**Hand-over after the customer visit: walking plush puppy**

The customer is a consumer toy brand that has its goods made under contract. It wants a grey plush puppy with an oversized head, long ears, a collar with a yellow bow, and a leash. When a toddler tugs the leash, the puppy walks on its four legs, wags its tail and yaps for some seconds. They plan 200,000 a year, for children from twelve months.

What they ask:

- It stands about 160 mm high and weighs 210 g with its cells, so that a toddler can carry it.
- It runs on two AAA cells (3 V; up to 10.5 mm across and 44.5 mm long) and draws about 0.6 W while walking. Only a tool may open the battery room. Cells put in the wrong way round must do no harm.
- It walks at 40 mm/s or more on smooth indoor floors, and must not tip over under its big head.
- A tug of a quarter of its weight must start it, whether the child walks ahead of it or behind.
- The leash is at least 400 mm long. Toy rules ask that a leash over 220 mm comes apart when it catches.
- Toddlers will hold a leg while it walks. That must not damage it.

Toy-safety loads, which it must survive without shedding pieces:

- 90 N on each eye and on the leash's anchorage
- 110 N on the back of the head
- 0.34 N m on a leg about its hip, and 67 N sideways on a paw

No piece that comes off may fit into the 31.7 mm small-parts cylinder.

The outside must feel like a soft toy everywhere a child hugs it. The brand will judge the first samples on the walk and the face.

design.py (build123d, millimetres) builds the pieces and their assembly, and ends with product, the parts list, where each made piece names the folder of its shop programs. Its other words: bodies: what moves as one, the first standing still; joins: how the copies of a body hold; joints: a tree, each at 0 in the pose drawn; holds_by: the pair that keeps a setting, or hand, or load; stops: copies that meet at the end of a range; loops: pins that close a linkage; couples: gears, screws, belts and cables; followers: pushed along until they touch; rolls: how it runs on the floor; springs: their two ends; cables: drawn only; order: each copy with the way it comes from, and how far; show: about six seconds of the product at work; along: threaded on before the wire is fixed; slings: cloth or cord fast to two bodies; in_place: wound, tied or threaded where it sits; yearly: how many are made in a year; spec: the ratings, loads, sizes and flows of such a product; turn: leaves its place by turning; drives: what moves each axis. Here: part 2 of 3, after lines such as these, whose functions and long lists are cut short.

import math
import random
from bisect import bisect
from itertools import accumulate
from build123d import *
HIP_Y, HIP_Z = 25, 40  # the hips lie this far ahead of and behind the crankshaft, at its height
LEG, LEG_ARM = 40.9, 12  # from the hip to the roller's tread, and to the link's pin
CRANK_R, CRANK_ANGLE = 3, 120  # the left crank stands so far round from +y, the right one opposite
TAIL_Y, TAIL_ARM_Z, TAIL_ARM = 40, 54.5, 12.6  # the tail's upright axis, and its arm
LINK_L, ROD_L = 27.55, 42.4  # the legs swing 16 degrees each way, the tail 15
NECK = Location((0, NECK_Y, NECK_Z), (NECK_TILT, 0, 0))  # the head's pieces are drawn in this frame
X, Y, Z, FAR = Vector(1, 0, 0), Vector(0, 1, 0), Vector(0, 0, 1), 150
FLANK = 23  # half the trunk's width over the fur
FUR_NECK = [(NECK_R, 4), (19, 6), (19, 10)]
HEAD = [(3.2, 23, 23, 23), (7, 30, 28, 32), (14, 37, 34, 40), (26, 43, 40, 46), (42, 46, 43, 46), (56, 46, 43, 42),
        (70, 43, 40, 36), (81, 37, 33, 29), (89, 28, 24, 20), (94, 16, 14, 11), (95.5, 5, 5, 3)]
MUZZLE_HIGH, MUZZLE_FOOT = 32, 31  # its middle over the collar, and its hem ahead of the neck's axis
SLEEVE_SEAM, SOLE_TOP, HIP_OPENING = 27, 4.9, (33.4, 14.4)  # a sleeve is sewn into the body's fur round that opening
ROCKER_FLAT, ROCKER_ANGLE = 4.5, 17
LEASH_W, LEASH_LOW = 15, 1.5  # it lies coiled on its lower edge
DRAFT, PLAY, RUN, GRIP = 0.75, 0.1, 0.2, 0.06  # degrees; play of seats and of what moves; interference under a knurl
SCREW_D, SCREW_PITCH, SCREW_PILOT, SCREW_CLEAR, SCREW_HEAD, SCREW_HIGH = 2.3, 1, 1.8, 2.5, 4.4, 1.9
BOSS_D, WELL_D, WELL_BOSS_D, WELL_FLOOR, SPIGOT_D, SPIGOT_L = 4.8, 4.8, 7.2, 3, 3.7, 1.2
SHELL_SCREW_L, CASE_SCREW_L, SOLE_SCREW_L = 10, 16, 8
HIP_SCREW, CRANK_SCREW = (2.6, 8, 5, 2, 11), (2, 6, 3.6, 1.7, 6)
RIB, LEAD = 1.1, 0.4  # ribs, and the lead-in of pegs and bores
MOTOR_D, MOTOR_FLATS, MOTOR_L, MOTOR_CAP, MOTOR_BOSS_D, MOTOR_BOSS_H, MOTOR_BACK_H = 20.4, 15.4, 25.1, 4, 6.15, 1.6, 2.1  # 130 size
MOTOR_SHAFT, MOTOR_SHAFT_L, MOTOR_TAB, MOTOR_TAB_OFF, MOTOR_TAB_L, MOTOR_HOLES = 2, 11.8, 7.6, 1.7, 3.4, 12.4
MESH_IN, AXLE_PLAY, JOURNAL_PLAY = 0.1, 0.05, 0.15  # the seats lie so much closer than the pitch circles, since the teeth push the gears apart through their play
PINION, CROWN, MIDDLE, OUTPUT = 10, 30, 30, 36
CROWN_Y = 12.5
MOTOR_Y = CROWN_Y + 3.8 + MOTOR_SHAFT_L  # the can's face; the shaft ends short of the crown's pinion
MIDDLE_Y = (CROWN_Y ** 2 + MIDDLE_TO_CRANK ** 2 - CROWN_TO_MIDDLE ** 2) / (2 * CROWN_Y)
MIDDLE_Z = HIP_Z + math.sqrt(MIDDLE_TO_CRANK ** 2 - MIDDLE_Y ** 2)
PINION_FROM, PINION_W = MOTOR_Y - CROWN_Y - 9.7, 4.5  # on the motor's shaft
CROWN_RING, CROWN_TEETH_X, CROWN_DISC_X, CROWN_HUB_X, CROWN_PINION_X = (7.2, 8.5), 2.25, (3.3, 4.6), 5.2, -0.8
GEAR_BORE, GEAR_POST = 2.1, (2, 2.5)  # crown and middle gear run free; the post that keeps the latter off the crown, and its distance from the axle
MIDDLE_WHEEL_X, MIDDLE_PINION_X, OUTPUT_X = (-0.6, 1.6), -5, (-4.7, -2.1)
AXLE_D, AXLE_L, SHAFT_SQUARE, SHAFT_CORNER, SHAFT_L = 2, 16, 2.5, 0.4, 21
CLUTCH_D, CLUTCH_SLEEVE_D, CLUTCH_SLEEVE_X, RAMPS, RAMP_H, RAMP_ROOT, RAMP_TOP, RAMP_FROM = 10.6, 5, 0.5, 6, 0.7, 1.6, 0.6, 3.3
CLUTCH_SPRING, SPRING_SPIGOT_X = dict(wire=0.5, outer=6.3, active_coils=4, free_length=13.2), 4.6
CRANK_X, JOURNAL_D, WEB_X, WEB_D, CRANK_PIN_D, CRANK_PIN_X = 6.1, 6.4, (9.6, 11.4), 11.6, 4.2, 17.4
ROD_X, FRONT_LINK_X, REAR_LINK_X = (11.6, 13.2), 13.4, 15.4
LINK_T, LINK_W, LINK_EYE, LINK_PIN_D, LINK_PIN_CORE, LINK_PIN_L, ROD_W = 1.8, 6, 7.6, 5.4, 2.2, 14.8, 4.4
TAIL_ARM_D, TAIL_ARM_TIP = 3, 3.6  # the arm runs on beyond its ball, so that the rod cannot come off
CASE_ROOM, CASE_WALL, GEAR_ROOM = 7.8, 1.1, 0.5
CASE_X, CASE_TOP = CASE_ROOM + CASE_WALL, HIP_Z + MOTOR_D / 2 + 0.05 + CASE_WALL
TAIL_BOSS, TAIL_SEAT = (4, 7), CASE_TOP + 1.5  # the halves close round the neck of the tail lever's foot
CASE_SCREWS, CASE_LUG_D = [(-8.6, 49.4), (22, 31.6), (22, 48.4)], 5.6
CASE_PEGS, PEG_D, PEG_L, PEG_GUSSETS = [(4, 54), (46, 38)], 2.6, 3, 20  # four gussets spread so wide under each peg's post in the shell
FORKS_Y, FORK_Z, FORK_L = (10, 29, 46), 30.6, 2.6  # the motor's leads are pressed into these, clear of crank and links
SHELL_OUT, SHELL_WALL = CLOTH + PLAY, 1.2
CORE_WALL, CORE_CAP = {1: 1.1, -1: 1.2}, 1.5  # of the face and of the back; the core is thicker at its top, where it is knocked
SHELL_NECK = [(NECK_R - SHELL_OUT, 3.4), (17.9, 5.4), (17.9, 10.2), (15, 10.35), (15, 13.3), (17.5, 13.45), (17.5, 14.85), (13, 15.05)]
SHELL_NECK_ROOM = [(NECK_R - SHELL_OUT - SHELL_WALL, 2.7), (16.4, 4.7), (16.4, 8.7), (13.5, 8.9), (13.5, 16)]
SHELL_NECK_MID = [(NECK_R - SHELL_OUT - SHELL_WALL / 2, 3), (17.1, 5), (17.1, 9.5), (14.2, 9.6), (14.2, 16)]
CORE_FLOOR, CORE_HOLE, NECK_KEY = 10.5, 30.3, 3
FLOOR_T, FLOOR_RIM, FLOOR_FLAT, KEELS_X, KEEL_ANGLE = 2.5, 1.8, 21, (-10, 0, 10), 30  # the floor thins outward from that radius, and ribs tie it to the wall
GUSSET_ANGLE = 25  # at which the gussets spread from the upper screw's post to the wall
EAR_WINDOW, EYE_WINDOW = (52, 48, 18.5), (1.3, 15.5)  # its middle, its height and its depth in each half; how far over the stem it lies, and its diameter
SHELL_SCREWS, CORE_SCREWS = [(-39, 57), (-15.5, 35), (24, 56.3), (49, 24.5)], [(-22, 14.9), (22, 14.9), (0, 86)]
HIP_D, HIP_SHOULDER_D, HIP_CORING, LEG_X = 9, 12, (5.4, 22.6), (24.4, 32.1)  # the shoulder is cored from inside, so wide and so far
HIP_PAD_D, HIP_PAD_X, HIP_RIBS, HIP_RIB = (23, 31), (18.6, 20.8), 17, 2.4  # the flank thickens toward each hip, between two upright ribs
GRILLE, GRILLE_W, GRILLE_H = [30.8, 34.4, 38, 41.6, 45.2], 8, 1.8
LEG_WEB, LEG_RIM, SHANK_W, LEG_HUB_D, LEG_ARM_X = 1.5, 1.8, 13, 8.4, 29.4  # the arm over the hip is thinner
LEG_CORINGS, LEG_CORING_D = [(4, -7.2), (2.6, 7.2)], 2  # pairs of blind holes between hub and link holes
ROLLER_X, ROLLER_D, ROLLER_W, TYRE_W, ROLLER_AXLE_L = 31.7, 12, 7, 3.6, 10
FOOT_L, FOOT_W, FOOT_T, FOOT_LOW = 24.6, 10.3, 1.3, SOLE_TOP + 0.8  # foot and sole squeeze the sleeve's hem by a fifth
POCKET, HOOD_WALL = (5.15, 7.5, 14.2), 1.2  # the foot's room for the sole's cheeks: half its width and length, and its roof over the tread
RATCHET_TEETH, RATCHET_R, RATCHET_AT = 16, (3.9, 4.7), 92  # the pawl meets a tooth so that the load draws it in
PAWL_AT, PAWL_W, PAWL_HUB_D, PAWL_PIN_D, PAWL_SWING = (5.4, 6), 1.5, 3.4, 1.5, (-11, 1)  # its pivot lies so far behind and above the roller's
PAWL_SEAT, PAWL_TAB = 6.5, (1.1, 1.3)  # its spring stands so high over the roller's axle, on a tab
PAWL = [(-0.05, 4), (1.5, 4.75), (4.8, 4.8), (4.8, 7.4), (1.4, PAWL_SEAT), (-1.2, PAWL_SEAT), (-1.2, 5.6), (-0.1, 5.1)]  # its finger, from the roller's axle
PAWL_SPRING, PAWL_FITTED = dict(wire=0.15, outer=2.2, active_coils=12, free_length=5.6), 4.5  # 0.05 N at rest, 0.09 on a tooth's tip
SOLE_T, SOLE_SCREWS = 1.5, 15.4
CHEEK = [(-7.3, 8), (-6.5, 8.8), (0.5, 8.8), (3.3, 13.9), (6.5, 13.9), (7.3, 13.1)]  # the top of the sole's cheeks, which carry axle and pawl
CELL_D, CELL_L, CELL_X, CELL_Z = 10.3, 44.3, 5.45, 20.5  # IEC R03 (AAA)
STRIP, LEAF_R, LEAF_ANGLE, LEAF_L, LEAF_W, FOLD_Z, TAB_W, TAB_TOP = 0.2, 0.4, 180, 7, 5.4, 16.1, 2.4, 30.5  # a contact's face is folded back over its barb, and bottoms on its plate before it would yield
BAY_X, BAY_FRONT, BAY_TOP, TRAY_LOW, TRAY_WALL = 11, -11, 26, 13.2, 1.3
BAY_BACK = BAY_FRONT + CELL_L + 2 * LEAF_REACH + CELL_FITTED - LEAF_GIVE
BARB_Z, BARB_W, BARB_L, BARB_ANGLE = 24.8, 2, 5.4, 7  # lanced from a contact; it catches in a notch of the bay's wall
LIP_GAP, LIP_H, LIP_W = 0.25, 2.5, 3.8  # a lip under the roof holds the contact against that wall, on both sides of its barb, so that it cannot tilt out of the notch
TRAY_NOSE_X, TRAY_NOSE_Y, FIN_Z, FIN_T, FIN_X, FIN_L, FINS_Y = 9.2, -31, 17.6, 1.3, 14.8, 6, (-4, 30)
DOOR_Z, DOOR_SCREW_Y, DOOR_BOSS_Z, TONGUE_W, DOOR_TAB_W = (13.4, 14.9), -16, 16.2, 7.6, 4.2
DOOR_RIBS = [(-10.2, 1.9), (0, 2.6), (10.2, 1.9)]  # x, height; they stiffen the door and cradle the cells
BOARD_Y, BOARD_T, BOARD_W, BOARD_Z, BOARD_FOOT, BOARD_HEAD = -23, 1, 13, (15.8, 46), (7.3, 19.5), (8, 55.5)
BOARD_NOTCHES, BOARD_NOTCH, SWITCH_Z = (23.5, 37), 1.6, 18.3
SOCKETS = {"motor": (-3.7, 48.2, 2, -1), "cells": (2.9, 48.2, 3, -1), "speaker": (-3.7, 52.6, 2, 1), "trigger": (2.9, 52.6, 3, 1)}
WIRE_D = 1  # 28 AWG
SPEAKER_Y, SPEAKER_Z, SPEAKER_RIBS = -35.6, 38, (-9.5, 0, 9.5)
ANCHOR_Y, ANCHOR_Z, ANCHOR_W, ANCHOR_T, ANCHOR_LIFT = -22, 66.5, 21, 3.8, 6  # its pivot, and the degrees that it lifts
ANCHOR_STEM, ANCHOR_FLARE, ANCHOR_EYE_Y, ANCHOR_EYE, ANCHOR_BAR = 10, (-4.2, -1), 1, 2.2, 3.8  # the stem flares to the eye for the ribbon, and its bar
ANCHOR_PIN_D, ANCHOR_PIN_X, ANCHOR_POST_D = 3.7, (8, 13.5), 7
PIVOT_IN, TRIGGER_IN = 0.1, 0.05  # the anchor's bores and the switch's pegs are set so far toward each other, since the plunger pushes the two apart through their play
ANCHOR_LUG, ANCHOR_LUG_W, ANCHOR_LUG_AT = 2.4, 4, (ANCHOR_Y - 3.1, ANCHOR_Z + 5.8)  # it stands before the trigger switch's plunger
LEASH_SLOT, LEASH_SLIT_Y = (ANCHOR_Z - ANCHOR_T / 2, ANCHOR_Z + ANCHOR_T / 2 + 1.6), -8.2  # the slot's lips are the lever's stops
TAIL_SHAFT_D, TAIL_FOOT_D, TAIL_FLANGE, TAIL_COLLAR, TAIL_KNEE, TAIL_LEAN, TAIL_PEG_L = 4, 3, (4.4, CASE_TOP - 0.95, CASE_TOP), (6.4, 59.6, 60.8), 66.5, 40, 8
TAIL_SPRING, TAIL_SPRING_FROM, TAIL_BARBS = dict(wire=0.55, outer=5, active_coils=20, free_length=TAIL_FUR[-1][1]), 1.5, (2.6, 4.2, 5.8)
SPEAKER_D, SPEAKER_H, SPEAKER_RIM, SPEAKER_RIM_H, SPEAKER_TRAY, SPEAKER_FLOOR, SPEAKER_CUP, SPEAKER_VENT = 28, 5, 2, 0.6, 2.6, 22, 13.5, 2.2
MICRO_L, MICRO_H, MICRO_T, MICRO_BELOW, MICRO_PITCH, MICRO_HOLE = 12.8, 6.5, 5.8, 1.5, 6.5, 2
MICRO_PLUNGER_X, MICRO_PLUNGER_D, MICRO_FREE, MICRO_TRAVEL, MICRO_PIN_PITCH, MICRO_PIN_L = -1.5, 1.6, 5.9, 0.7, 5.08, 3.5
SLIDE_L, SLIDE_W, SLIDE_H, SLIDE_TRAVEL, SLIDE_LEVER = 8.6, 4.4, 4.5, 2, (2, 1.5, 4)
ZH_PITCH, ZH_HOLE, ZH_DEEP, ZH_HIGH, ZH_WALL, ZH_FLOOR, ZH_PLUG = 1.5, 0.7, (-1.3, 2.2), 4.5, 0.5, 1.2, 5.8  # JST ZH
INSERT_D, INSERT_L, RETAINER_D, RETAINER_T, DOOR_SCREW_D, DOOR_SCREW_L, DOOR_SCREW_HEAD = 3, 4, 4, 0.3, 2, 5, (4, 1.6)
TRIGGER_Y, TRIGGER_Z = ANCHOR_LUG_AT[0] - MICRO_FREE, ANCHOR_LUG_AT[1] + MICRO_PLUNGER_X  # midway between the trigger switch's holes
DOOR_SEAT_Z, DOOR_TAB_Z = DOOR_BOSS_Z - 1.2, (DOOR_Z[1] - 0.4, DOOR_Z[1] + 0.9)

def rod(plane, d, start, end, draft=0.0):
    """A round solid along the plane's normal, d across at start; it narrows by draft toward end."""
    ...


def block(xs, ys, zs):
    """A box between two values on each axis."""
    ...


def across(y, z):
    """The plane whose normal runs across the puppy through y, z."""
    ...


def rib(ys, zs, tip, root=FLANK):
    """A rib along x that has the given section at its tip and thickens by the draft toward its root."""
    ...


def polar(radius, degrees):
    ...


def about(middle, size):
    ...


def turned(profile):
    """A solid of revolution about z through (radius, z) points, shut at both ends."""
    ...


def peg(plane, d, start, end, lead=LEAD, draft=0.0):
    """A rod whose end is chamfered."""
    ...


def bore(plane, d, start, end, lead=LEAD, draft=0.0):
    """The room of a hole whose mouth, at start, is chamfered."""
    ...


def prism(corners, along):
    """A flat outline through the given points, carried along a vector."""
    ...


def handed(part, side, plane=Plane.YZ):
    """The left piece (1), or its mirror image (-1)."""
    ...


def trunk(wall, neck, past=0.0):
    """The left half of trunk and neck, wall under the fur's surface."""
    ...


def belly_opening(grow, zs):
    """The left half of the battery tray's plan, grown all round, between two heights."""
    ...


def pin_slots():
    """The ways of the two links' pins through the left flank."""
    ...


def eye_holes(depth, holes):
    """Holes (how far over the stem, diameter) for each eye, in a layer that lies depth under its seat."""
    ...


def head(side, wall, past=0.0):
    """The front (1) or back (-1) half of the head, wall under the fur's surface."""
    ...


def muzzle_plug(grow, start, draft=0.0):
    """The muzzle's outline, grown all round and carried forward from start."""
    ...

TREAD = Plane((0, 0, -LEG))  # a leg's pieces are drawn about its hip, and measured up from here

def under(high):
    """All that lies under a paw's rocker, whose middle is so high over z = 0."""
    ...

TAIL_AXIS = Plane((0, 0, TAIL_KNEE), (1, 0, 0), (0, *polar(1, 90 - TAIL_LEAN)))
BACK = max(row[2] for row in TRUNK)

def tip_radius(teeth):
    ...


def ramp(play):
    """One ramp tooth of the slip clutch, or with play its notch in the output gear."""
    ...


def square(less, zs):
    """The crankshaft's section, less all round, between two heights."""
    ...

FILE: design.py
def make_clutch_hub():
    with BuildPart() as hub:
        add([rod(Plane.XY, CLUTCH_D, -CRANK_X, OUTPUT_X[0]), peg(Plane.XY, CLUTCH_SLEEVE_D, OUTPUT_X[0], CLUTCH_SLEEVE_X, 0.3, 0.5)])
        with PolarLocations(0, RAMPS):
            add(ramp(0))
        add(square(GRIP, (-CRANK_X, CLUTCH_SLEEVE_X)), mode=Mode.SUBTRACT)
    return hub.part


def make_crankshaft():
    """Its corners are knurled where cranks and clutch hub are pressed on."""
    with BuildPart() as shaft:
        add(square(0, about(0, SHAFT_L)))
    return shaft.part


def make_crank(side):
    """Its hub is the crankshaft's journal, and a screw in its pin keeps the links on.
    The left crank centres the clutch spring; the right one has a shoulder where the left carries the tail rod."""
    pin = Plane((CRANK_R, 0, 0))
    with BuildPart() as crank:
        add([peg(Plane.XY, JOURNAL_D, WEB_X[0], CRANK_X, 0.3 if side < 0 else PLAY), rod(Plane.XY, WEB_D, *WEB_X), peg(pin, CRANK_PIN_D, WEB_X[1], CRANK_PIN_X, 0.3, 0.5)])
        add(rod(Plane.XY, CLUTCH_SLEEVE_D, CRANK_X, SPRING_SPIGOT_X) if side > 0 else rod(pin, CRANK_PIN_D + 1.2, WEB_X[1], ROD_X[1]))
        add([square(GRIP, (SPRING_SPIGOT_X, SHAFT_L / 2)), rod(pin, 0.8 * CRANK_SCREW[0], CRANK_PIN_X, CRANK_PIN_X - CRANK_SCREW[1] - 0.7, 0.55)], mode=Mode.SUBTRACT)
    return crank.part


def link_outline(length, width, holes):
    """Two eyes on a bar; holes are their bores."""
    with BuildSketch() as outline:
        with Locations((length / 2, 0)):
            SlotCenterToCenter(length, width)
        for x, bore in zip((0, length), holes):
            with Locations((x, 0)):
                Circle(LINK_EYE / 2)
                Circle(bore / 2, mode=Mode.SUBTRACT)
    return outline.sketch


def make_link():
    pin, top = Plane((LINK_L, 0, 0)), LINK_T + LINK_PIN_L
    with BuildPart() as link:
        extrude(link_outline(LINK_L, LINK_W, (CRANK_PIN_D + RUN, LINK_PIN_CORE)), LINK_T)
        add(peg(pin, LINK_PIN_D, LINK_T, top, 2 * LEAD, 0.5))
        add(rod(pin, LINK_PIN_CORE, LINK_T, top, 0.5), mode=Mode.SUBTRACT)
    return link.part


def make_tail_rod():
    """Its rear eye takes the ball of the tail lever's arm."""
    with BuildPart() as link:
        extrude(link_outline(ROD_L, ROD_W, [CRANK_PIN_D + RUN] * 2), ROD_X[1] - ROD_X[0])
    return link.part


def make_tail_lever():
    root = (TAIL_SPRING["outer"] - 2 * TAIL_SPRING["wire"] + 0.09) / 2
    with BuildPart() as lever:
        add([rod(Plane.XY, *TAIL_FLANGE), rod(Plane.XY, TAIL_FOOT_D, TAIL_FLANGE[2], TAIL_SEAT), rod(Plane.XY, TAIL_SHAFT_D, TAIL_SEAT, TAIL_KNEE), rod(Plane.XY, *TAIL_COLLAR)])
        with Locations((0, 0, TAIL_KNEE)):
            Sphere(TAIL_SHAFT_D / 2 + 0.05, rotation=(0, 90, 0))
        with BuildSketch(Plane(TAIL_AXIS.origin, X, -TAIL_AXIS.y_dir)):  # the peg, with three barbs behind which the spring's coils drop
            barbs = [corner for z in TAIL_BARBS for corner in ((root, z), (root - 0.15, z + 0.8), (root, z + 0.8))]
            Polygon((0, 0), (root, 0), *barbs, (root, TAIL_PEG_L - 0.8), (root - 0.6, TAIL_PEG_L), (0, TAIL_PEG_L), align=None)
        revolve(axis=Axis(TAIL_AXIS.origin, TAIL_AXIS.z_dir))
        add(rod(across(0, TAIL_ARM_Z), TAIL_ARM_D, 0, TAIL_ARM + TAIL_ARM_TIP))
        with Locations((TAIL_ARM, 0, TAIL_ARM_Z)):
            Sphere(CRANK_PIN_D / 2, rotation=(0, 90, 0))
    return lever.part


def make_spring(spring, fitted):
    with BuildPart() as coil:
        add(rod(Plane.XY, spring["outer"], 0, fitted))
        add(rod(Plane.XY, spring["outer"] - 2 * spring["wire"], 0, fitted), mode=Mode.SUBTRACT)
    return coil.part


def make_leash_anchor():
    """When the leash lifts it, its lug presses the trigger switch; the switch's spring and its own weight lay it down again."""
    stem, end, shoulder = ANCHOR_STEM / 2, ANCHOR_EYE_Y + ANCHOR_EYE + ANCHOR_BAR, ANCHOR_PIN_X[0]
    side = [(shoulder, ANCHOR_LUG_AT[0]), (shoulder, ANCHOR_Y + 3), (stem, ANCHOR_Y + 6), (stem, ANCHOR_FLARE[0]), (ANCHOR_W / 2, ANCHOR_FLARE[1]), (ANCHOR_W / 2, end)]
    with BuildPart() as anchor:
        with BuildSketch(Plane.XY.offset(ANCHOR_Z - ANCHOR_T / 2)) as plan:
            Polygon(*side, *((-x, y) for x, y in side[::-1]), align=None)
            fillet(plan.vertices().filter_by_position(Axis.Y, ANCHOR_FLARE[0] - 1, FAR), 1.5)
            with Locations((0, ANCHOR_EYE_Y + ANCHOR_EYE / 2)):
                RectangleRounded(LEASH_W + 1, ANCHOR_EYE, 0.5, mode=Mode.SUBTRACT)
        extrude(amount=ANCHOR_T)
        add([peg(across(ANCHOR_Y, ANCHOR_Z), ANCHOR_PIN_D, way * shoulder, way * ANCHOR_PIN_X[1], 0.6) for way in (1, -1)])
        add(block(about(0, ANCHOR_LUG_W), (ANCHOR_LUG_AT[0], ANCHOR_LUG_AT[0] + ANCHOR_LUG), (ANCHOR_Z, ANCHOR_LUG_AT[1] + MICRO_PLUNGER_D / 2)))
    return anchor.part


# ---------------------------------------------------------------- gearbox
def gear_rooms(grow, x):
    """The left half of the room round gears and motor, grown all round and reaching to x."""
    wheels = [(0, HIP_Z, tip_radius(OUTPUT)), (MIDDLE_Y, MIDDLE_Z, tip_radius(MIDDLE)), (CROWN_Y, HIP_Z, CROWN_RING[1])]
    rooms = [rod(across(y, z), 2 * (r + GEAR_ROOM + grow), 0, x, DRAFT) for y, z, r in wheels]
    high = about(HIP_Z, MOTOR_D + 2 * grow)
    if grow:
        return [*rooms, rib((0, MOTOR_Y + MOTOR_L + grow), high, x, 0)]
    return [*rooms, rib((1.5, MOTOR_Y - MOTOR_BOSS_H - 0.2), high, x, 0), rib((MOTOR_Y, MOTOR_Y + MOTOR_L), high, MOTOR_FLATS / 2 + 0.05, 0)]


def case_notches():
    """What the gearbox's rim leaves open: the motor's bosses and terminals, and the tail lever's foot."""
    return [rod(Plane((0, 0, HIP_Z), z_dir=Y), MOTOR_BOSS_D + PLAY, MOTOR_Y - 3, MOTOR_Y + MOTOR_L + 3),
            rod(Plane((0, TAIL_Y, 0)), TAIL_FOOT_D + RUN, HIP_Z, TAIL_SEAT + 1), rod(Plane((0, TAIL_Y, 0)), TAIL_FLANGE[0] + 2 * RUN, HIP_Z, TAIL_FLANGE[2] + RUN),
            *(rib(about(MOTOR_Y + MOTOR_L + 1, 4), about(HIP_Z + s * MOTOR_TAB, 2), MOTOR_TAB_OFF + 1.6, -1) for s in (1, -1))]


def make_gearbox(side):
    """The screws go in from the right; the left half has their spigots, and the forks for the leads."""
    crown_end = CROWN_HUB_X + PLAY if side > 0 else RUN - CROWN_PINION_X
    middle_end = CROWN_HUB_X if side > 0 else RUN - MIDDLE_PINION_X
    with BuildPart() as case:
        add(gear_rooms(CASE_WALL, CASE_X))
        add(gear_rooms(0, CASE_ROOM), mode=Mode.SUBTRACT)
        add([rod(across(y, z), CASE_LUG_D, 0, CASE_X, math.copysign(DRAFT, -y)) for y, z in CASE_SCREWS])  # one stands outside the wall, two inside
        add(rod(across(0, HIP_Z), JOURNAL_D + 2.6, CRANK_X + 0.6, WEB_X[0] - RUN))
        for y, z, end in ((CROWN_Y, HIP_Z, crown_end), (MIDDLE_Y, MIDDLE_Z, middle_end)):
            add(rod(across(y, z), AXLE_D + 2.4, end, CASE_ROOM + PLAY, -DRAFT))
            add(bore(across(y, z), AXLE_D + AXLE_PLAY, end, AXLE_L / 2 + PLAY, 0.3), mode=Mode.SUBTRACT)
        add([peg(across(y, z), PEG_D, CASE_X, CASE_X + PEG_L, draft=1) for y, z in CASE_PEGS])
        add(rib(about(TAIL_Y, TAIL_BOSS[1]), (CASE_TOP - 0.5, TAIL_SEAT - PLAY), TAIL_BOSS[0], 0))
        add(bore(across(0, HIP_Z), JOURNAL_D + JOURNAL_PLAY, WEB_X[0] - RUN, CRANK_X, 0.3), mode=Mode.SUBTRACT)
        add(case_notches(), mode=Mode.SUBTRACT)
        if side > 0:
            add(rod(across(MIDDLE_Y, MIDDLE_Z + GEAR_POST[1]), GEAR_POST[0], MIDDLE_WHEEL_X[1] + RUN, CASE_ROOM + PLAY, -DRAFT))
            add([block((CASE_X, CASE_X + FORK_L), about(y, 3), about(z, RIB)) for y in FORKS_Y for z in about(FORK_Z, WIRE_D + RIB)])
        for y, z in CASE_SCREWS:
            if side > 0:
                add(peg(across(y, z), SPIGOT_D, 0, -SPIGOT_L, 0.3, 2))
                add(rod(across(y, z), SCREW_PILOT + PLAY, -SPIGOT_L, CASE_X, 0.55), mode=Mode.SUBTRACT)
            else:
                add([bore(across(y, z), SPIGOT_D + PLAY, 0, SPIGOT_L + PLAY, 0.3), rod(across(y, z), SCREW_CLEAR, CASE_X, 0, -0.55)], mode=Mode.SUBTRACT)
    return handed(case.part, side)


# ---------------------------------------------------------------- legs: a left one about its hip; turned round it is a right one
LEG_PARTING, FOOT_X = LEG_X[0] + LEG_WEB, about(ROLLER_X, FOOT_L)
PAWL_FROM, SPRING_TOP = ROLLER_W / 2 - PAWL_W, ROLLER_D / 2 + PAWL_SEAT + PAWL_FITTED
PAWL_X, HOOD_W, HOOD_TOP = PAWL_FROM + PAWL_W / 2, POCKET[1] + HOOD_WALL, POCKET[2] + HOOD_WALL


def foot_part(side, xs):
    """A solid along x under half an outline of (y, height over the tread); it shrinks by the draft away from the leg's parting line."""
    def outline(x):
        less = abs(x - LEG_PARTING) * math.tan(math.radians(DRAFT))
        half = [(y - less, z - 1.5 * less - LEG) for y, z in [(side[0][0], 0), *side]]
        return Wire.make_polygon([(x, y, z) for y, z in half + [(-y, z) for y, z in half[::-1]]])
    return Solid.make_loft([outline(x) for x in (xs[0], LEG_PARTING, xs[1])], True)


def foot_plan():
    """An outline that is widest at the leg's parting line."""
    lean = math.tan(math.radians(DRAFT))
    side = [(x, FOOT_W - abs(x - LEG_PARTING) * lean) for x in (FOOT_X[0], LEG_PARTING, FOOT_X[1])]
    with BuildSketch(TREAD) as plan:
        Polygon(*[(x, -y) for x, y in side], *side[::-1], align=None)
        fillet(plan.vertices().group_by(Axis.X)[-1], 7)
        fillet(plan.vertices().group_by(Axis.X)[0], 6)
    return plan.sketch


def foot_pockets():
    """What the slide forms in the foot: the pocket for the sole's cheeks, two pilots, and a seat for the pawl's spring on either side."""
    down, grow = lambda x: Plane((x, 0, -LEG)), POCKET[2] * math.tan(math.radians(0.55))
    pocket = tapered(about(ROLLER_X, 2 * POCKET[0] + grow), about(0, 2 * POCKET[1] + grow), -LEG + SOLE_TOP, POCKET[2] - LEG)
    seats = [bore(down(x), PAWL_SPRING["outer"] + 0.4, POCKET[2], SPRING_TOP, 0.6, 0.55) for x in about(ROLLER_X, 2 * PAWL_X)]
    return [pocket, *seats, *(rod(down(x), SCREW_PILOT + PLAY, SOLE_TOP, SOLE_TOP - SOLE_T + SOLE_SCREW_L + 0.6, 0.55) for x in about(ROLLER_X, SOLE_SCREWS))]


def shank(x):
    """The outline of the leg above its foot, at x."""
    less = abs(x - LEG_PARTING) * math.tan(math.radians(DRAFT))
    hub, knee = LEG_HUB_D / 2 - less, -LEG_ARM - LEG_HUB_D / 2
    side = [(x, y, z) for y, z in ((HOOD_W - 0.3 - less, POCKET[2] - LEG), (SHANK_W / 2 - less, knee), (SHANK_W / 2 - less, 1), (hub, LEG_ARM))]
    other = [(x, -y, z) for _, y, z in side[::-1]]
    return Wire([*Wire.make_polygon(other + side, close=False).edges(), Edge.make_three_point_arc(side[-1], (x, 0, LEG_ARM + hub), other[0])])


def leg_bores(grow=0.0):
    """For the hip's boss and the link's pin; they narrow outward as these do."""
    return [bore(across(0, z), d + grow, *LEG_X, 0.6, 0.55) for z, d in ((0, HIP_D + RUN), (LEG_ARM, LINK_PIN_D + PLAY), (-LEG_ARM, LINK_PIN_D + PLAY))]


def make_leg():
    """The front legs are driven at the upper hole, the rear ones at the lower. The foot is a hood over the roller, with a flange for the sleeve's hem."""
    flange, edge, knee = FOOT_LOW + FOOT_T + 0.2, FOOT_W + 1, -LEG_ARM - LEG_HUB_D / 2 - 0.6
    hood = [(HOOD_W, HOOD_TOP + 0.2), (BOSS_D / 2 + 0.3, HOOD_TOP + 0.2), (BOSS_D / 2, SPRING_TOP + HOOD_WALL)]
    with BuildPart() as leg:
        extrude(foot_plan(), LEG, (0, 0, 1))
        add(foot_part([(edge, flange + (edge - ROCKER_FLAT) * math.tan(math.radians(ROCKER_ANGLE))), (ROCKER_FLAT, flange)], FOOT_X), mode=Mode.INTERSECT)
        add(Solid.make_loft([shank(x) for x in (LEG_X[0], LEG_PARTING, LEG_X[1])], True))
        with BuildSketch(Plane.YZ.offset(LEG_PARTING)) as channel:  # the shin is a channel
            Polygon((LEG_RIM - HOOD_W, POCKET[2] - LEG), (HOOD_W - LEG_RIM, POCKET[2] - LEG), (SHANK_W / 2 - LEG_RIM, knee), (LEG_RIM - SHANK_W / 2, knee), align=None)
            fillet(channel.vertices().group_by(Axis.Y)[-1], 2.5)
        extrude(amount=LEG_X[1] - LEG_PARTING, taper=-DRAFT, mode=Mode.SUBTRACT)
        add(prism([(x, -LEG_ARM, z) for x, z in ((LEG_X[1], SHANK_W / 2), (LEG_ARM_X, SHANK_W / 2 + 2), (LEG_ARM_X, LEG), (LEG_X[1], LEG))], Y * 2 * LEG_ARM), mode=Mode.SUBTRACT)
        add(foot_part(hood, (LEG_X[0], ROLLER_X + POCKET[0] + HOOD_WALL)))
        add(foot_part([(BOSS_D / 2 + 0.2, POCKET[2] - 2), (BOSS_D / 4, POCKET[2] - 0.8)], about(ROLLER_X, SOLE_SCREWS + BOSS_D)))
        add(under(FOOT_LOW - LEG), mode=Mode.SUBTRACT)
        add([rod(Plane((x, 0, -LEG)), BOSS_D - RUN, FOOT_LOW, SOLE_TOP, 2) for x in about(ROLLER_X, SOLE_SCREWS)])  # the sole seats on these
        add([rod(across(way * y, z), LEG_CORING_D, LEG_PARTING, LEG_X[1], -DRAFT) for y, z in LEG_CORINGS for way in (1, -1)], mode=Mode.SUBTRACT)
        add([*leg_bores(), *foot_pockets()], mode=Mode.SUBTRACT)
    return leg.part


def sole_bores():
    """For the roller's axle and the pawl's pin."""
    return [rod(across(y, ROLLER_D / 2 + z), d + PLAY, -FOOT_L / 2, FOOT_L / 2) for (y, z), d in (((0, 0), AXLE_D), (PAWL_AT, PAWL_PIN_D))]


def make_sole():
    """It is drawn from the tread under its roller. Its cheeks carry roller and pawl into the foot, and its rim clamps the sleeve's hem."""
    low, inner, outer = SOLE_TOP - SOLE_T, ROLLER_W / 2 + RUN, ROLLER_AXLE_L / 2
    with BuildPart() as sole:
        with BuildSketch():
            RectangleRounded(FOOT_L, 2 * FOOT_W, 6.5)
        extrude(amount=ROLLER_D)
        add(under(SOLE_TOP), mode=Mode.INTERSECT)
        cheek = [(CHEEK[0][0], low), *CHEEK, (CHEEK[-1][0], low)]
        for way in (1, -1):
            add(prism([(0, y, z) for y, z in cheek], X * way * outer) & tapered(sorted((way * inner, way * outer)), about(0, 2 * CHEEK[-1][0]), low, POCKET[2]))
        chamfer([e for e in sole.edges().group_by(Axis.Z)[-1] if abs(e.center().X) > outer - RUN], LEAD)
        add([under(low), block(about(0, 2 * inner), about(0, ROLLER_D + 0.8), (0, ROLLER_D)), *sole_bores()], mode=Mode.SUBTRACT)
        add([bore(Plane((x, 0, 0)), SCREW_CLEAR, low, SOLE_TOP, (SCREW_HEAD - SCREW_CLEAR) / 2 + 0.05) for x in about(0, SOLE_SCREWS)], mode=Mode.SUBTRACT)
    return sole.part


def ratchet(width):
    """The roller's teeth; their steep faces meet the pawl when it tries to roll backward."""
    corners = [polar(r, RATCHET_AT + 360 * k / RATCHET_TEETH + lead) for k in range(RATCHET_TEETH) for r, lead in ((RATCHET_R[0], 0), (RATCHET_R[1], 0), (RATCHET_R[1], 4))]
    return Solid.extrude(Face(Wire.make_polygon([(x, y, -width / 2) for x, y in corners])), (0, 0, width))


def make_roller():
    with BuildPart() as roller:
        add(ratchet(ROLLER_W))
        add(bore(Plane.XY, AXLE_D + RUN, *about(0, ROLLER_W)[::-1], 0.3), mode=Mode.SUBTRACT)
    return roller.part


def make_tyre():
    with BuildPart() as tyre:
        Cylinder(ROLLER_D / 2, TYRE_W)
        fillet(tyre.edges().filter_by(GeomType.CIRCLE), 0.4)
        add(ratchet(ROLLER_W), mode=Mode.SUBTRACT)
    return tyre.part


def make_pawl():
    """Its spring lays its finger on the teeth beside the tyre."""
    with BuildPart() as pawl:
        with BuildSketch(Plane.XY.offset(PAWL_FROM)):
            with Locations((-PAWL_AT[0], -PAWL_AT[1])):
                Polygon(*PAWL, align=None)
            with Locations((-PAWL_AT[0], PAWL_SEAT - PAWL_AT[1])):
                Rectangle(*PAWL_TAB, align=(Align.CENTER, Align.MIN))
        extrude(amount=PAWL_W)
        add(rod(Plane.XY, PAWL_HUB_D, ROLLER_W / 2, -ROLLER_W / 2, 0.5))
        add(bore(Plane.XY, PAWL_PIN_D + PLAY, ROLLER_W / 2, -ROLLER_W / 2, 0.3), mode=Mode.SUBTRACT)
    return pawl.part


# ---------------------------------------------------------------- body shells and head core
FIN_RIB_X, BOARD_MIDDLE = BAY_X + TRAY_WALL + 0.3, BOARD_Y - BOARD_T / 2


def shell_notches():
    """What the left shell's rim leaves open: belly, sound slots, and the ways of tail and leash."""
    return [*belly_opening(PLAY, (0, FIN_Z + 2)), *(rib((-FAR / 2, SPEAKER_Y - 4), about(z, GRILLE_H), GRILLE_W, -1) for z in GRILLE),
            rod(Plane((0, TAIL_Y, 0)), TAIL_SHAFT_D + RUN, TAIL_ARM_Z, TAIL_KNEE), rib((ANCHOR_Y / 2, 0), LEASH_SLOT, ANCHOR_STEM / 2 + 0.4, -1)]


def wells(planes, sunk_heads, grow=0.0):
    """The sunk ways to the screws' heads, or the coring of the posts that take their tips."""
    d, floor = (WELL_D, WELL_FLOOR) if sunk_heads else (BOSS_D - 2 * RIB, SHELL_SCREW_L)
    return [rod(plane, d + 2 * grow, floor - grow, FAR / 3, -0.6) for plane in planes]


def screw_posts(planes, sunk_heads):
    return [rod(plane, WELL_BOSS_D if sunk_heads else BOSS_D, 0, FAR / 3, -0.6) for plane in planes]


def screw_holes(planes, sunk_heads):
    if sunk_heads:
        return [*wells(planes, True), *(rod(p, SCREW_CLEAR, 0, WELL_FLOOR) for p in planes), *(bore(p, SPIGOT_D + PLAY, 0, SPIGOT_L + PLAY) for p in planes)]
    return [*(rod(plane, SCREW_PILOT + PLAY, -SPIGOT_L, SHELL_SCREW_L, 0.55) for plane in planes), *wells(planes, False)]


def hip_boss(y):
    """The leg's pivot on its shoulder, with a small cone round its root."""
    end, root = LEG_X[1] + RUN, LEG_X[0] - PLAY
    return [rod(across(y, HIP_Z), HIP_SHOULDER_D, HIP_PAD_X[1] - 1, root, 0.6), rod(across(y, HIP_Z), HIP_D + 1, root, root + 0.6, 42), peg(across(y, HIP_Z), HIP_D, root, end, draft=0.6)]


def hip_corings():
    return [rod(across(y, HIP_Z), HIP_CORING[0], CRANK_PIN_X, HIP_CORING[1], 1) for y in (-HIP_Y, HIP_Y)]


def slot(plane, wide, start, end, across_by):
    """The room of a slot that runs along the plane's x from its flared mouth, which lies before start, to end."""
    side = [(start - 1, wide / 2 + 1.6), (start + 0.6, wide / 2), (end, wide / 2)]
    return prism([plane.from_local_coords((u, v, -across_by / 2)) for u, v in side + [(u, -v) for u, v in side[::-1]]], plane.z_dir * across_by)


def peg_post(y, z):
    """It takes a peg of the gearbox."""
    plane, mouth = across(y, z), CASE_X + PLAY
    cross = rib(about(y, PEG_GUSSETS), about(z, RIB - 0.2), mouth) + rib(about(y, RIB - 0.2), about(z, PEG_GUSSETS), mouth)
    gussets = cross & Solid.make_cone(BOSS_D / 2 - RUN, PEG_GUSSETS / 2, FLANK - mouth - 2, plane.offset(mouth + 2))
    return rod(plane, BOSS_D, mouth, FLANK, -DRAFT) + gussets - bore(plane, PEG_D + PLAY, mouth, FLANK, draft=0.6)


def shell_fittings(side):
    """Posts and ribs that hold gearbox, tray, board, speaker, anchor and trigger switch, and the pads and ribs behind the hips."""
    parts = screw_posts([across(*at) for at in SHELL_SCREWS], side < 0)
    parts += [peg_post(*at) for at in CASE_PEGS]
    parts += [rib(about(y, RIB + 0.4), (TRAY_LOW, FIN_Z + FIN_T + 2.4), FIN_RIB_X) for y in FINS_Y]
    parts += [rib(about(BOARD_MIDDLE, 4.6), about(z, RIB), BOARD_W - 3.2) - slot(Plane((0, BOARD_MIDDLE, z)), BOARD_T + RUN, BOARD_W - 3.2, BOARD_W - BOARD_NOTCH + PLAY, 4) for z in BOARD_NOTCHES]
    edge, front, back = SPEAKER_D / 2 + PLAY, -0.05, SPEAKER_RIM_H + 0.55
    rim = Plane((0, SPEAKER_Y, SPEAKER_Z), z_dir=Y).location * turned([(edge - 1.7, front - 0.7), (edge - 0.9, front), (edge, front), (edge, back), (edge - 0.9, back), (edge - 1.7, back + 0.7)])
    parts += [rib((-FAR / 3, SPEAKER_Y + 2.8), about(SPEAKER_Z + dz, RIB), math.sqrt((SPEAKER_D / 2 - 1.4) ** 2 - max(abs(dz) - RIB, 0) ** 2)) - rim for dz in SPEAKER_RIBS]
    parts += [rod(across(TRIGGER_Y + TRIGGER_IN, z), 3.4, MICRO_T / 2 + PLAY / 2, FLANK, -DRAFT) for z in about(TRIGGER_Z, MICRO_PITCH)]
    pivot, mouth = across(ANCHOR_Y - PIVOT_IN, ANCHOR_Z), ANCHOR_PIN_X[0] + RUN
    parts += [rod(pivot, ANCHOR_POST_D, mouth, FLANK, -DRAFT) - bore(pivot, ANCHOR_PIN_D + 0.3, mouth, ANCHOR_PIN_X[1] + 2, 0.6, 0.55)]
    for y in (-HIP_Y, HIP_Y):
        parts += [Solid.make_cone(HIP_PAD_D[0] / 2, HIP_PAD_D[1] / 2, HIP_PAD_X[1] - HIP_PAD_X[0], across(y, HIP_Z).offset(HIP_PAD_X[0]))]
        parts += [rib(about(at, HIP_RIB), (TRAY_LOW, BACK), CRANK_PIN_X + RUN) for at in about(y, HIP_RIBS)]
    return parts


def make_shell(side):
    """The screws go in from the right; the left shell has the spigots and pins."""
    screws = [across(*at) for at in SHELL_SCREWS]
    with BuildPart() as fittings:
        add(shell_fittings(side))
        add(trunk(SHELL_OUT + SHELL_WALL / 2, SHELL_NECK_MID, 0.2), mode=Mode.INTERSECT)
    with BuildPart() as shell:
        add(trunk(SHELL_OUT, SHELL_NECK))
        add(trunk(SHELL_OUT + SHELL_WALL, SHELL_NECK_ROOM, 0.2), mode=Mode.SUBTRACT)
        add(fittings.part)
        add(NECK * block((CORE_HOLE / 2 - 1, CORE_HOLE / 2 + 1.8), about(0, NECK_KEY), (CORE_FLOOR - 1, CORE_FLOOR + FLOOR_T + 1)))  # the key that clocks the head
        for y in (-HIP_Y, HIP_Y):
            add(hip_boss(y))
            add(bore(across(y, HIP_Z), 0.82 * HIP_SCREW[0], LEG_X[1] + RUN, CRANK_PIN_X, draft=0.55), mode=Mode.SUBTRACT)
        extrude(pin_slots(), FLANK, taper=-1, mode=Mode.SUBTRACT)
        add([*shell_notches(), *hip_corings()], mode=Mode.SUBTRACT)
        add([block((0, FIN_X + RUN), about(y, FIN_L + 0.6), about(FIN_Z + FIN_T / 2, FIN_T + PLAY)) for y in FINS_Y], mode=Mode.SUBTRACT)
        add([slot(Plane((0, y, FIN_Z + FIN_T / 2), X, -Y), FIN_T + PLAY, FIN_RIB_X, FIN_X + RUN, RIB + 0.9) for y in FINS_Y], mode=Mode.SUBTRACT)
        if side > 0:
            add([peg(plane, SPIGOT_D, 0, -SPIGOT_L, 0.3, 2) for plane in screws])
            add([peg(across(TRIGGER_Y + TRIGGER_IN, z), MICRO_HOLE - PLAY, MICRO_T / 2 + PLAY, -MICRO_T / 2 + 0.3, 0.3, 0.5) for z in about(TRIGGER_Z, MICRO_PITCH)])
        add(screw_holes(screws, side < 0), mode=Mode.SUBTRACT)
    return handed(shell.part, side)


def core_screws(side):
    return [Plane((x, 0, h), (1, 0, 0), (0, -side, 0)) for x, h in CORE_SCREWS]


def core_body(side, wall, past=0.0):
    """The head core's front (1) or back (-1) half, wall under its surface: it stands on a flat floor and is sunk for the muzzle's hem."""
    share, edge = wall / CORE_WALL[side], HEAD[2][1]
    tilt = Location((0, 0, CORE_FLOOR), (-side * DRAFT, 0, 0))
    below = turned([(FAR, -FAR), (FAR, share * FLOOR_T + (1 - share) * (FLOOR_T - FLOOR_RIM) * (FAR - FLOOR_FLAT) / (edge - FLOOR_FLAT)), (FLOOR_FLAT, share * FLOOR_T)])
    half = head(side, SHELL_OUT + wall, past) - tilt * below
    return half - muzzle_plug(PLAY + wall, MUZZLE_FOOT - wall, DRAFT) if side > 0 else half


def neck_hole():
    return [rod(Plane.XY, CORE_HOLE, 0, CORE_FLOOR + 2 * FLOOR_T), block(about(0, CORE_HOLE + 4), about(0, NECK_KEY + RUN), (0, CORE_FLOOR + 2 * FLOOR_T))]


def brace(side, start, end):
    """A rib along y between two sections (y, x from and to, z from and to)."""
    return Solid.make_loft([Wire.make_polygon([(xs[i], -side * y, zs[k]) for i, k in ((0, 0), (1, 0), (1, 1), (0, 1))]) for y, xs, zs in (start, end)], True)


def core_braces(side):
    """Against a pull on the head: keels on the floor outside the neck's flange, and two gussets and a web on the upper screw's post."""
    reach, post = FAR / 3, CORE_SCREWS[-1][1]
    rise = lambda angle: reach * math.tan(math.radians(angle))
    thick, top = RIB + rise(2 * DRAFT), CORE_FLOOR + 2 * FLOOR_T
    starts = [(x, math.sqrt((SHELL_NECK[-2][0] + 0.6) ** 2 - max(abs(x) - RIB, 0) ** 2)) for x in KEELS_X]
    return [*(brace(side, (y, about(x, RIB), (CORE_FLOOR, top)), (y + reach, about(x, thick), (CORE_FLOOR, top + rise(KEEL_ANGLE)))) for x, y in starts),
            brace(side, (0, about(0, BOSS_D - RIB), about(post, RIB)), (reach, about(0, BOSS_D + 2 * rise(GUSSET_ANGLE)), about(post, thick))),
            brace(side, (0, about(0, RIB), (post, FAR)), (reach, about(0, thick), (post, FAR)))]

def core_windows(side):
    """One under each ear, where the long pile covers it; the face has one for each eye's washer."""
    middle, high, deep = EAR_WINDOW
    notch = Face(Wire.make_polygon([(-FAR, -side * y, middle + z / 2) for y, z in ((-1, -high), (deep, 2 - high), (deep, high - 2), (-1, high))]))
    notch = notch.fillet_2d(0.8 * deep, notch.vertices().sort_by(Axis((0, 0, 0), Y * side))[:2])
    return [Solid.extrude(notch, X * 2 * FAR), *(eye_holes(SHELL_OUT + CORE_WALL[1] / 2, [EYE_WINDOW]) if side > 0 else [])]


def make_head_core(side):
    """The screws go in from the back."""
    with BuildPart() as posts:
        add(screw_posts(core_screws(side), side < 0))
        add(core_braces(side))
        add(core_body(side, CORE_WALL[side] / 2, 0.2), mode=Mode.INTERSECT)
    with BuildPart() as core:
        add(core_body(side, 0))
        add(core_body(side, CORE_WALL[side], 0.2) - rod(Plane.XY, FAR, HEAD[-1][0] - SHELL_OUT - CORE_CAP, FAR), mode=Mode.SUBTRACT)
        add(posts.part)
        add([*neck_hole(), *core_windows(side)], mode=Mode.SUBTRACT)
        if side > 0:
            add([peg(plane, SPIGOT_D, 0, -SPIGOT_L, 0.3, 2) for plane in core_screws(side)])
        add(screw_holes(core_screws(side), side < 0), mode=Mode.SUBTRACT)
    return core.part


# ---------------------------------------------------------------- battery tray
def tapered(xs, ys, start, end):
    """A box that has the given plan at the height start, and narrows by the draft toward end."""
    plan = Face.make_rect(xs[1] - xs[0], ys[1] - ys[0], Plane((sum(xs) / 2, sum(ys) / 2, start), (1, 0, 0), (0, 0, end - start)))
    return Solid.extrude_taper(plan, (0, 0, end - start), 0.55)


def bay():
    """The room for the cells and for the door's tongue; it widens toward the door."""
    grow = (BAY_TOP - TRAY_LOW) * math.tan(math.radians(0.55))
    return [tapered(about(0, 2 * (BAY_X + grow / 2)), (BAY_FRONT - grow, BAY_BACK + grow), TRAY_LOW, BAY_TOP),
            block(about(0, TONGUE_W + 0.4), (DOOR_SCREW_Y - TONGUE_W / 2 - 0.4, BAY_FRONT), (TRAY_LOW, DOOR_BOSS_Z))]


def tab_slot():
    return block(about(0, DOOR_TAB_W + 0.4), (BAY_BACK - 0.5, BAY_BACK + 3), (DOOR_TAB_Z[0] - 0.05, DOOR_TAB_Z[1] + 0.2))


def nose_room():
    """The well behind the switch's slot, in which the board's foot stands; it reaches round the door's tongue."""
    well = tapered(about(0, 2 * (TRAY_NOSE_X - TRAY_WALL)), (TRAY_NOSE_Y + TRAY_WALL, BAY_FRONT - TRAY_WALL), FIN_Z, TRAY_LOW + 1.5)
    return well - block(about(0, TONGUE_W + 0.4 + 2 * TRAY_WALL), (DOOR_SCREW_Y - TONGUE_W / 2 - 0.4 - TRAY_WALL, 0), (0, FAR))


CONTACT_SEATS = [(CELL_X, BAY_FRONT, 1), (-CELL_X, BAY_FRONT, 1), (0, BAY_BACK, -1)]  # x, the wall, and the way into the bay


def contact_notches():
    """Each takes a contact's barb; the two in front let the terminals' tabs through."""
    return [block(about(x, LIP_W), (y + way * LIP_GAP, y - way * 2 * TRAY_WALL), (BAY_TOP - LIP_H, BAY_TOP + 2 * TRAY_WALL))
            + tapered(about(x, TAB_W + 3 * PLAY), sorted((y + way * LIP_GAP, y - way * 2 * TRAY_WALL)), BAY_TOP - LIP_H, BARB_Z - BARB_L - 0.2) for x, y, way in CONTACT_SEATS]


def contact_lips():
    return [block(about(x, LIP_W), (y + way * LIP_GAP, y + way * (LIP_GAP + RIB)), (BAY_TOP - LIP_H, BAY_TOP)) for x, y, way in CONTACT_SEATS]


def make_tray():
    xs, ys, screw = about(0, 2 * (BAY_X + TRAY_WALL)), (BAY_FRONT - TRAY_WALL, BAY_BACK + TRAY_WALL), Plane((0, DOOR_SCREW_Y, 0))
    with BuildPart() as tray:
        add([tapered(xs, ys, FIN_Z, BAY_TOP + TRAY_WALL), tapered(xs, ys, FIN_Z, TRAY_LOW), tapered(about(0, 2 * TRAY_NOSE_X), (TRAY_NOSE_Y, BAY_FRONT), FIN_Z, TRAY_LOW)])
        add([block(about(0, 2 * FIN_X), about(y, FIN_L), (FIN_Z, FIN_Z + FIN_T)) for y in FINS_Y])
        add(rod(screw, 2 * INSERT_D, FIN_Z, FIN_Z + 5.5, DRAFT))
        add([*bay(), nose_room(), tab_slot()], mode=Mode.SUBTRACT)
        add([rib_between_cells(), *contact_lips()])
        add([rod(screw, INSERT_D - 0.01, DOOR_BOSS_Z, DOOR_BOSS_Z + INSERT_L + 1.6, 0.55), rod(screw, RETAINER_D + 0.4, DOOR_BOSS_Z, DOOR_BOSS_Z + RETAINER_T + PLAY)], mode=Mode.SUBTRACT)
        add(block(about(0, SLIDE_LEVER[0] + SLIDE_TRAVEL + 1), about(BOARD_Y - BOARD_T - SLIDE_W / 2, SLIDE_LEVER[1] + 1), (0, FIN_Z)), mode=Mode.SUBTRACT)
        add(contact_notches(), mode=Mode.SUBTRACT)
    return tray.part


def rib_between_cells():
    return tapered(about(0, 1.4), (BAY_FRONT + 8, BAY_BACK - 8), BAY_TOP, BAY_TOP - 2.6)


def make_door():
    """It hooks into the tray at the rear; its tongue takes the captive screw."""
    screw = Plane((0, DOOR_SCREW_Y, 0))
    with BuildPart() as door:
        with BuildSketch(Plane.XY.offset(DOOR_Z[0])):
            with Locations((0, (BAY_FRONT + BAY_BACK) / 2)):
                RectangleRounded(2 * BAY_X - 0.3, BAY_BACK - BAY_FRONT - 0.3, 0.5)
            with Locations((0, DOOR_SCREW_Y + 2)):
                SlotCenterToCenter(4, TONGUE_W, rotation=90)
        extrude(amount=DOOR_Z[1] - DOOR_Z[0])
        add([rod(screw, TONGUE_W - 0.8, DOOR_Z[1], DOOR_BOSS_Z), block(about(0, DOOR_TAB_W), (BAY_BACK - 2, BAY_BACK + TRAY_WALL - PLAY), DOOR_TAB_Z)])
        add([block(about(x, RIB), (BAY_FRONT + 4, BAY_BACK - 4), (DOOR_Z[1], DOOR_Z[1] + high)) for x, high in DOOR_RIBS])
        add([rod(screw, 4.4, 0, DOOR_SEAT_Z), rod(screw, 2.3, 0, FAR)], mode=Mode.SUBTRACT)
    return door.part


def unrolled(angle, length):
    """The blank's length for a bend and the flat behind it."""
    return math.radians(angle) * (LEAF_R + STRIP / 2) + length


def contact_outline(leaves):
    """A contact's blank: x runs down over the fold (at 0) to the ends of the leaves, which lie at the given y. A single one has a solder tab."""
    end, top, half = unrolled(LEAF_ANGLE, LEAF_L), FOLD_Z - BAY_TOP, leaves[-1] + LEAF_W / 2
    side = [(top, half), (end, half), (end, half - LEAF_W), (-1, half - LEAF_W)] if leaves[1:] else [(FOLD_Z - TAB_TOP, TAB_W / 2), (top, TAB_W / 2), (top, half), (end, half)]
    return [(x, -y) for x, y in side] + side[::-1]


def bent_strip(root, y, width, angle, length):
    """A strip that leaves the contact's plate at root and is bent toward the cell, or by a negative angle away from it."""
    way = math.copysign(1, angle)
    centre = Vector(root, STRIP / 2 + way * (LEAF_R + STRIP / 2))
    at = lambda r, share: centre + Vector(polar(r, share * angle - way * 90))
    with BuildSketch(Plane.XZ.offset(-y - width / 2)) as strip:
        with BuildLine():
            radii, on = (LEAF_R, LEAF_R + STRIP), Vector(polar(length, angle))
            for r in radii:
                ThreePointArc(at(r, 0), at(r, 0.5), at(r, 1))
            Polyline(at(radii[0], 1), at(radii[0], 1) + on, at(radii[1], 1) + on, at(radii[1], 1))
            Line(at(radii[0], 0), at(radii[1], 0))
        make_face()
    return Solid.extrude(strip.sketch.face(), (0, -width, 0))


TERMINAL, BRIDGE = (0,), (-CELL_X, CELL_X)


def make_contact(leaves):
    root = FOLD_Z - BARB_Z
    with BuildPart() as contact:
        with BuildSketch():
            Polygon(*((min(x, 0), y) for x, y in contact_outline(leaves)), align=None)
            with Locations((root, 0)):
                Rectangle(unrolled(BARB_ANGLE, BARB_L) + 2 * STRIP, BARB_W + 4 * STRIP, align=(Align.MIN, Align.CENTER), mode=Mode.SUBTRACT)
        extrude(amount=STRIP)
        add([bent_strip(root, 0, BARB_W, -BARB_ANGLE, BARB_L), *(bent_strip(0, y, LEAF_W, LEAF_ANGLE, LEAF_L) for y in leaves)])
    return contact.part


# ---------------------------------------------------------------- board: its x is the puppy's, its y the height, and its z points to the chest
BOARD = Plane((0, BOARD_Y, 0), (1, 0, 0), (0, -1, 0))
SWITCH_HOLES = [(x, 0.9) for x in (-SLIDE_TRAVEL, 0, SLIDE_TRAVEL)] + [(x, 1.5) for x in about(0, SLIDE_L - 0.4)]


def socket_pins(ways):
    return [(k - (ways - 1) / 2) * ZH_PITCH for k in range(ways)]


def board_outline():
    """Its corners; the notches sit in the shells' ribs."""
    side = [(BOARD_FOOT[0], BOARD_Z[0]), BOARD_FOOT, (BOARD_W, BOARD_FOOT[1])]
    for low, high in (about(z, RIB + 0.4) for z in BOARD_NOTCHES):
        side += [(BOARD_W, low), (BOARD_W - BOARD_NOTCH, low), (BOARD_W - BOARD_NOTCH, high), (BOARD_W, high)]
    side += [(BOARD_W, BOARD_Z[1] - 3), BOARD_HEAD]
    return side + [(-x, z) for x, z in side[::-1]]


def board_shape():
    with BuildSketch() as shape:
        Polygon(*board_outline(), align=None)
        fillet(shape.vertices(), 0.5)
    return shape.sketch


def make_board():
    with BuildPart() as board:
        extrude(board_shape(), BOARD_T)
        add([rod(Plane((x, SWITCH_Z, 0)), d, 0, BOARD_T) for x, d in SWITCH_HOLES], mode=Mode.SUBTRACT)
        add([rod(Plane((x + pin, z, 0)), ZH_HOLE, 0, BOARD_T) for x, z, ways, _ in SOCKETS.values() for pin in socket_pins(ways)], mode=Mode.SUBTRACT)
    return board.part


# ---------------------------------------------------------------- bought parts
def make_screw(d, length, head, high, flange=0, countersunk=False):
    """A cross-recessed screw; a tapping screw (over 2 across) is pointed."""
    point = 0.8 * d if d > 2 else 0.25
    shank = [(d / 2 - point * (0.5 if d > 2 else 1), -length), (d / 2, point - length)]
    crown = [(head / 2, 0.55 * high), (0.33 * head, high)]
    with BuildPart() as screw:
        if countersunk:
            add(turned([*shank, (d / 2, (d - head) / 2), (head / 2, 0)]))
        else:
            add(turned([*shank, (d / 2, 0), *([(flange / 2, 0), (flange / 2, 0.6), (head / 2, 0.6)] if flange else [(head / 2, 0)]), *crown]))
        with Locations((0, 0, high)):
            for turn in (0, 90):
                Box(head / 2, 0.5, 1.6, rotation=(0, 0, turn), mode=Mode.SUBTRACT)
    return screw.part


def make_pin(d, length):
    with BuildPart() as pin:
        add(rod(Plane.XY, d, 0, length))
        chamfer(pin.edges().filter_by(GeomType.CIRCLE), 0.2)
    return pin.part


def make_ring(bore, outside, zs):
    with BuildPart() as ring:
        add(rod(Plane.XY, outside, *zs))
        add(rod(Plane.XY, bore, *zs), mode=Mode.SUBTRACT)
    return ring.part


def make_cell():
    with BuildPart() as cell:
        add(turned([(4.75, 0), (CELL_D / 2, 0.5), (CELL_D / 2, CELL_L - 1.7), (4.75, CELL_L - 1.2), (1.85, CELL_L - 1.2), (1.85, CELL_L)]))
    return cell.part


def make_neck_tie():
    radius = FUR_NECK[-1][0] - PLAY
    with BuildPart() as tie:
        Cylinder(radius + 1, 2.5)
        with Locations((0, -radius - 1.6, 0)):
            Box(5, 3.6, 4.2)
        Cylinder(radius, 5, mode=Mode.SUBTRACT)
    return tie.part


def make_motor():
    """Its face lies on z = 0, its flats toward y."""
    with BuildPart() as motor:
        for less, start, length in ((0, 0, MOTOR_L - MOTOR_CAP), (0.4, MOTOR_CAP - MOTOR_L, MOTOR_CAP)):
            with BuildSketch(Plane.XY.offset(start)):
                Circle((MOTOR_D - less) / 2)
                Rectangle(MOTOR_D, MOTOR_FLATS - less, mode=Mode.INTERSECT)
            extrude(amount=-length)
        fillet(motor.edges().group_by(Axis.Z)[-1], 0.8)
        add(rod(Plane.XY, MOTOR_BOSS_D, -MOTOR_L - MOTOR_BACK_H, MOTOR_BOSS_H))
        add([block(about(s * MOTOR_TAB, 0.4), about(s * MOTOR_TAB_OFF, 1.5), (-MOTOR_L - MOTOR_TAB_L, -MOTOR_L)) for s in (1, -1)])
        add([rod(Plane.XY, MOTOR_SHAFT + 0.04, -3, MOTOR_BOSS_H), *(rod(Plane((x, 0, 0)), 2, -2, 0) for x in about(0, MOTOR_HOLES))], mode=Mode.SUBTRACT)
    return motor.part


def make_motor_shaft():
    """It is ordered with a straight knurl under the pinion."""
    with BuildPart() as shaft:
        add(rod(Plane.XY, MOTOR_SHAFT, -2.9, MOTOR_SHAFT_L))
        chamfer(shaft.edges().group_by(Axis.Z)[-1], 0.2)
        with Locations((0, 0, PINION_FROM + PINION_W / 2)), PolarLocations(MOTOR_SHAFT / 2, 12):
            Box(0.2, 0.2, PINION_W - 1, rotation=(0, 0, 45), mode=Mode.SUBTRACT)
    return shaft.part


MICRO_TOP = MICRO_H - MICRO_BELOW
MICRO_PLUNGER = Plane((MICRO_PLUNGER_X, 0, MICRO_T / 2), z_dir=Y)


def make_trigger_switch():
    """It lies on z = 0 with its plunger toward +y."""
    with BuildPart() as case:
        add(block(about(0, MICRO_L), (-MICRO_BELOW, MICRO_TOP), (0, MICRO_T)))
        chamfer(case.edges().filter_by(Axis.Z), 0.4)
        add([rod(Plane((x, 0, 0)), MICRO_HOLE, 0, MICRO_T) for x in about(0, MICRO_PITCH)], mode=Mode.SUBTRACT)
        add(rod(MICRO_PLUNGER, MICRO_PLUNGER_D + PLAY, *about(MICRO_TOP - 1, 2.4)), mode=Mode.SUBTRACT)
        with BuildSketch(Plane.XY.offset(MICRO_T - 1.2)):  # the joint of case and cover
            with Locations((0, MICRO_TOP - MICRO_H / 2)):
                Rectangle(MICRO_L, MICRO_H)
                Rectangle(MICRO_L - 0.4, MICRO_H - 0.4, mode=Mode.SUBTRACT)
        extrude(amount=0.15, mode=Mode.SUBTRACT)
    return case.part


def make_trigger_plunger():
    with BuildPart() as plunger:
        add(rod(MICRO_PLUNGER, MICRO_PLUNGER_D, MICRO_TOP - 1.2, MICRO_FREE))
        fillet(plunger.edges().group_by(Axis.Y)[-1], MICRO_PLUNGER_D / 5)
    return plunger.part


def make_trigger_terminals():
    with BuildPart() as pins:
        add([block(about(k * MICRO_PIN_PITCH, 0.5), (-MICRO_BELOW - MICRO_PIN_L, -MICRO_BELOW), about(MICRO_T / 2, 1.2)) for k in (-1, 0, 1)])
    return pins.part


def make_slide_switch():
    """It sits on the board at z = 0 with its lever toward -y."""
    with BuildPart() as switch:
        add(block(about(0, SLIDE_L), about(0, SLIDE_H), (0, SLIDE_W)))
        add([block(about(x, d / 3 + 0.1), about(0, d / 2), (-3, 0)) for x, d in SWITCH_HOLES])
        add(block(about(0, SLIDE_LEVER[0] + SLIDE_TRAVEL), (-SLIDE_H / 2, 1 - SLIDE_H / 2), about(SLIDE_W / 2, SLIDE_LEVER[1] + PLAY)), mode=Mode.SUBTRACT)
    return switch.part


def make_slide_lever():
    with BuildPart() as lever:
        add(block(about(-SLIDE_TRAVEL / 2, SLIDE_LEVER[0]), (-SLIDE_H / 2 - SLIDE_LEVER[2], 0.95 - SLIDE_H / 2), about(SLIDE_W / 2, SLIDE_LEVER[1])))
    return lever.part


def plug_nose(ways, zs):
    """What enters a socket; it lies off the pins' line, and so goes in one way round only."""
    return block(about(0, (ways + 1) * ZH_PITCH - 2 * ZH_WALL), (ZH_DEEP[0] + ZH_WALL, ZH_DEEP[1] - ZH_WALL), zs)


def socket_contacts(ways):
    return [rod(Plane((x, 0, 0)), 0.5, -2.7, ZH_HIGH - 1) for x in socket_pins(ways)]


def make_socket(ways):
    """It stands on the board at z = 0."""
    with BuildPart() as socket:
        add(block(about(0, (ways + 1) * ZH_PITCH), ZH_DEEP, (0, ZH_HIGH)))
        add(plug_nose(ways, (ZH_FLOOR, ZH_HIGH)), mode=Mode.SUBTRACT)
        add(socket_contacts(ways))
    return socket.part


def make_plug(ways):
    with BuildPart() as plug:
        add([plug_nose(ways, (ZH_FLOOR, ZH_HIGH)), block(about(0, (ways + 1) * ZH_PITCH), ZH_DEEP, (ZH_HIGH, ZH_PLUG))])
        add(socket_contacts(ways), mode=Mode.SUBTRACT)
    return plug.part


def make_speaker_basket():
    a, b, g = SPEAKER_D / 2 - SPEAKER_RIM - 0.8, SPEAKER_FLOOR / 2, -SPEAKER_RIM_H
    with BuildPart() as basket:
        with BuildSketch(Plane.XZ):  # 0.5 mm sheet, pressed to a tray with a flat rim
            with BuildLine():
                Polyline((0, -SPEAKER_TRAY), (b, -SPEAKER_TRAY), (a, g), (SPEAKER_D / 2, g), (SPEAKER_D / 2, g - 0.5), (a + 0.5, g - 0.5), (b + 0.4, -SPEAKER_TRAY - 0.5), (0, -SPEAKER_TRAY - 0.5), close=True)
            make_face()
        revolve(axis=Axis.Z)
        with PolarLocations((SPEAKER_CUP + SPEAKER_FLOOR) / 4, 6):
            Cylinder(SPEAKER_VENT / 2, 100, mode=Mode.SUBTRACT)
        with Locations((0, 0, -SPEAKER_H)):
            Cylinder(SPEAKER_CUP / 2, SPEAKER_H - SPEAKER_TRAY, align=(Align.CENTER, Align.CENTER, Align.MIN))  # the magnet in its cup
        fillet(basket.edges().group_by(Axis.Z)[0], 0.5)
    return basket.part
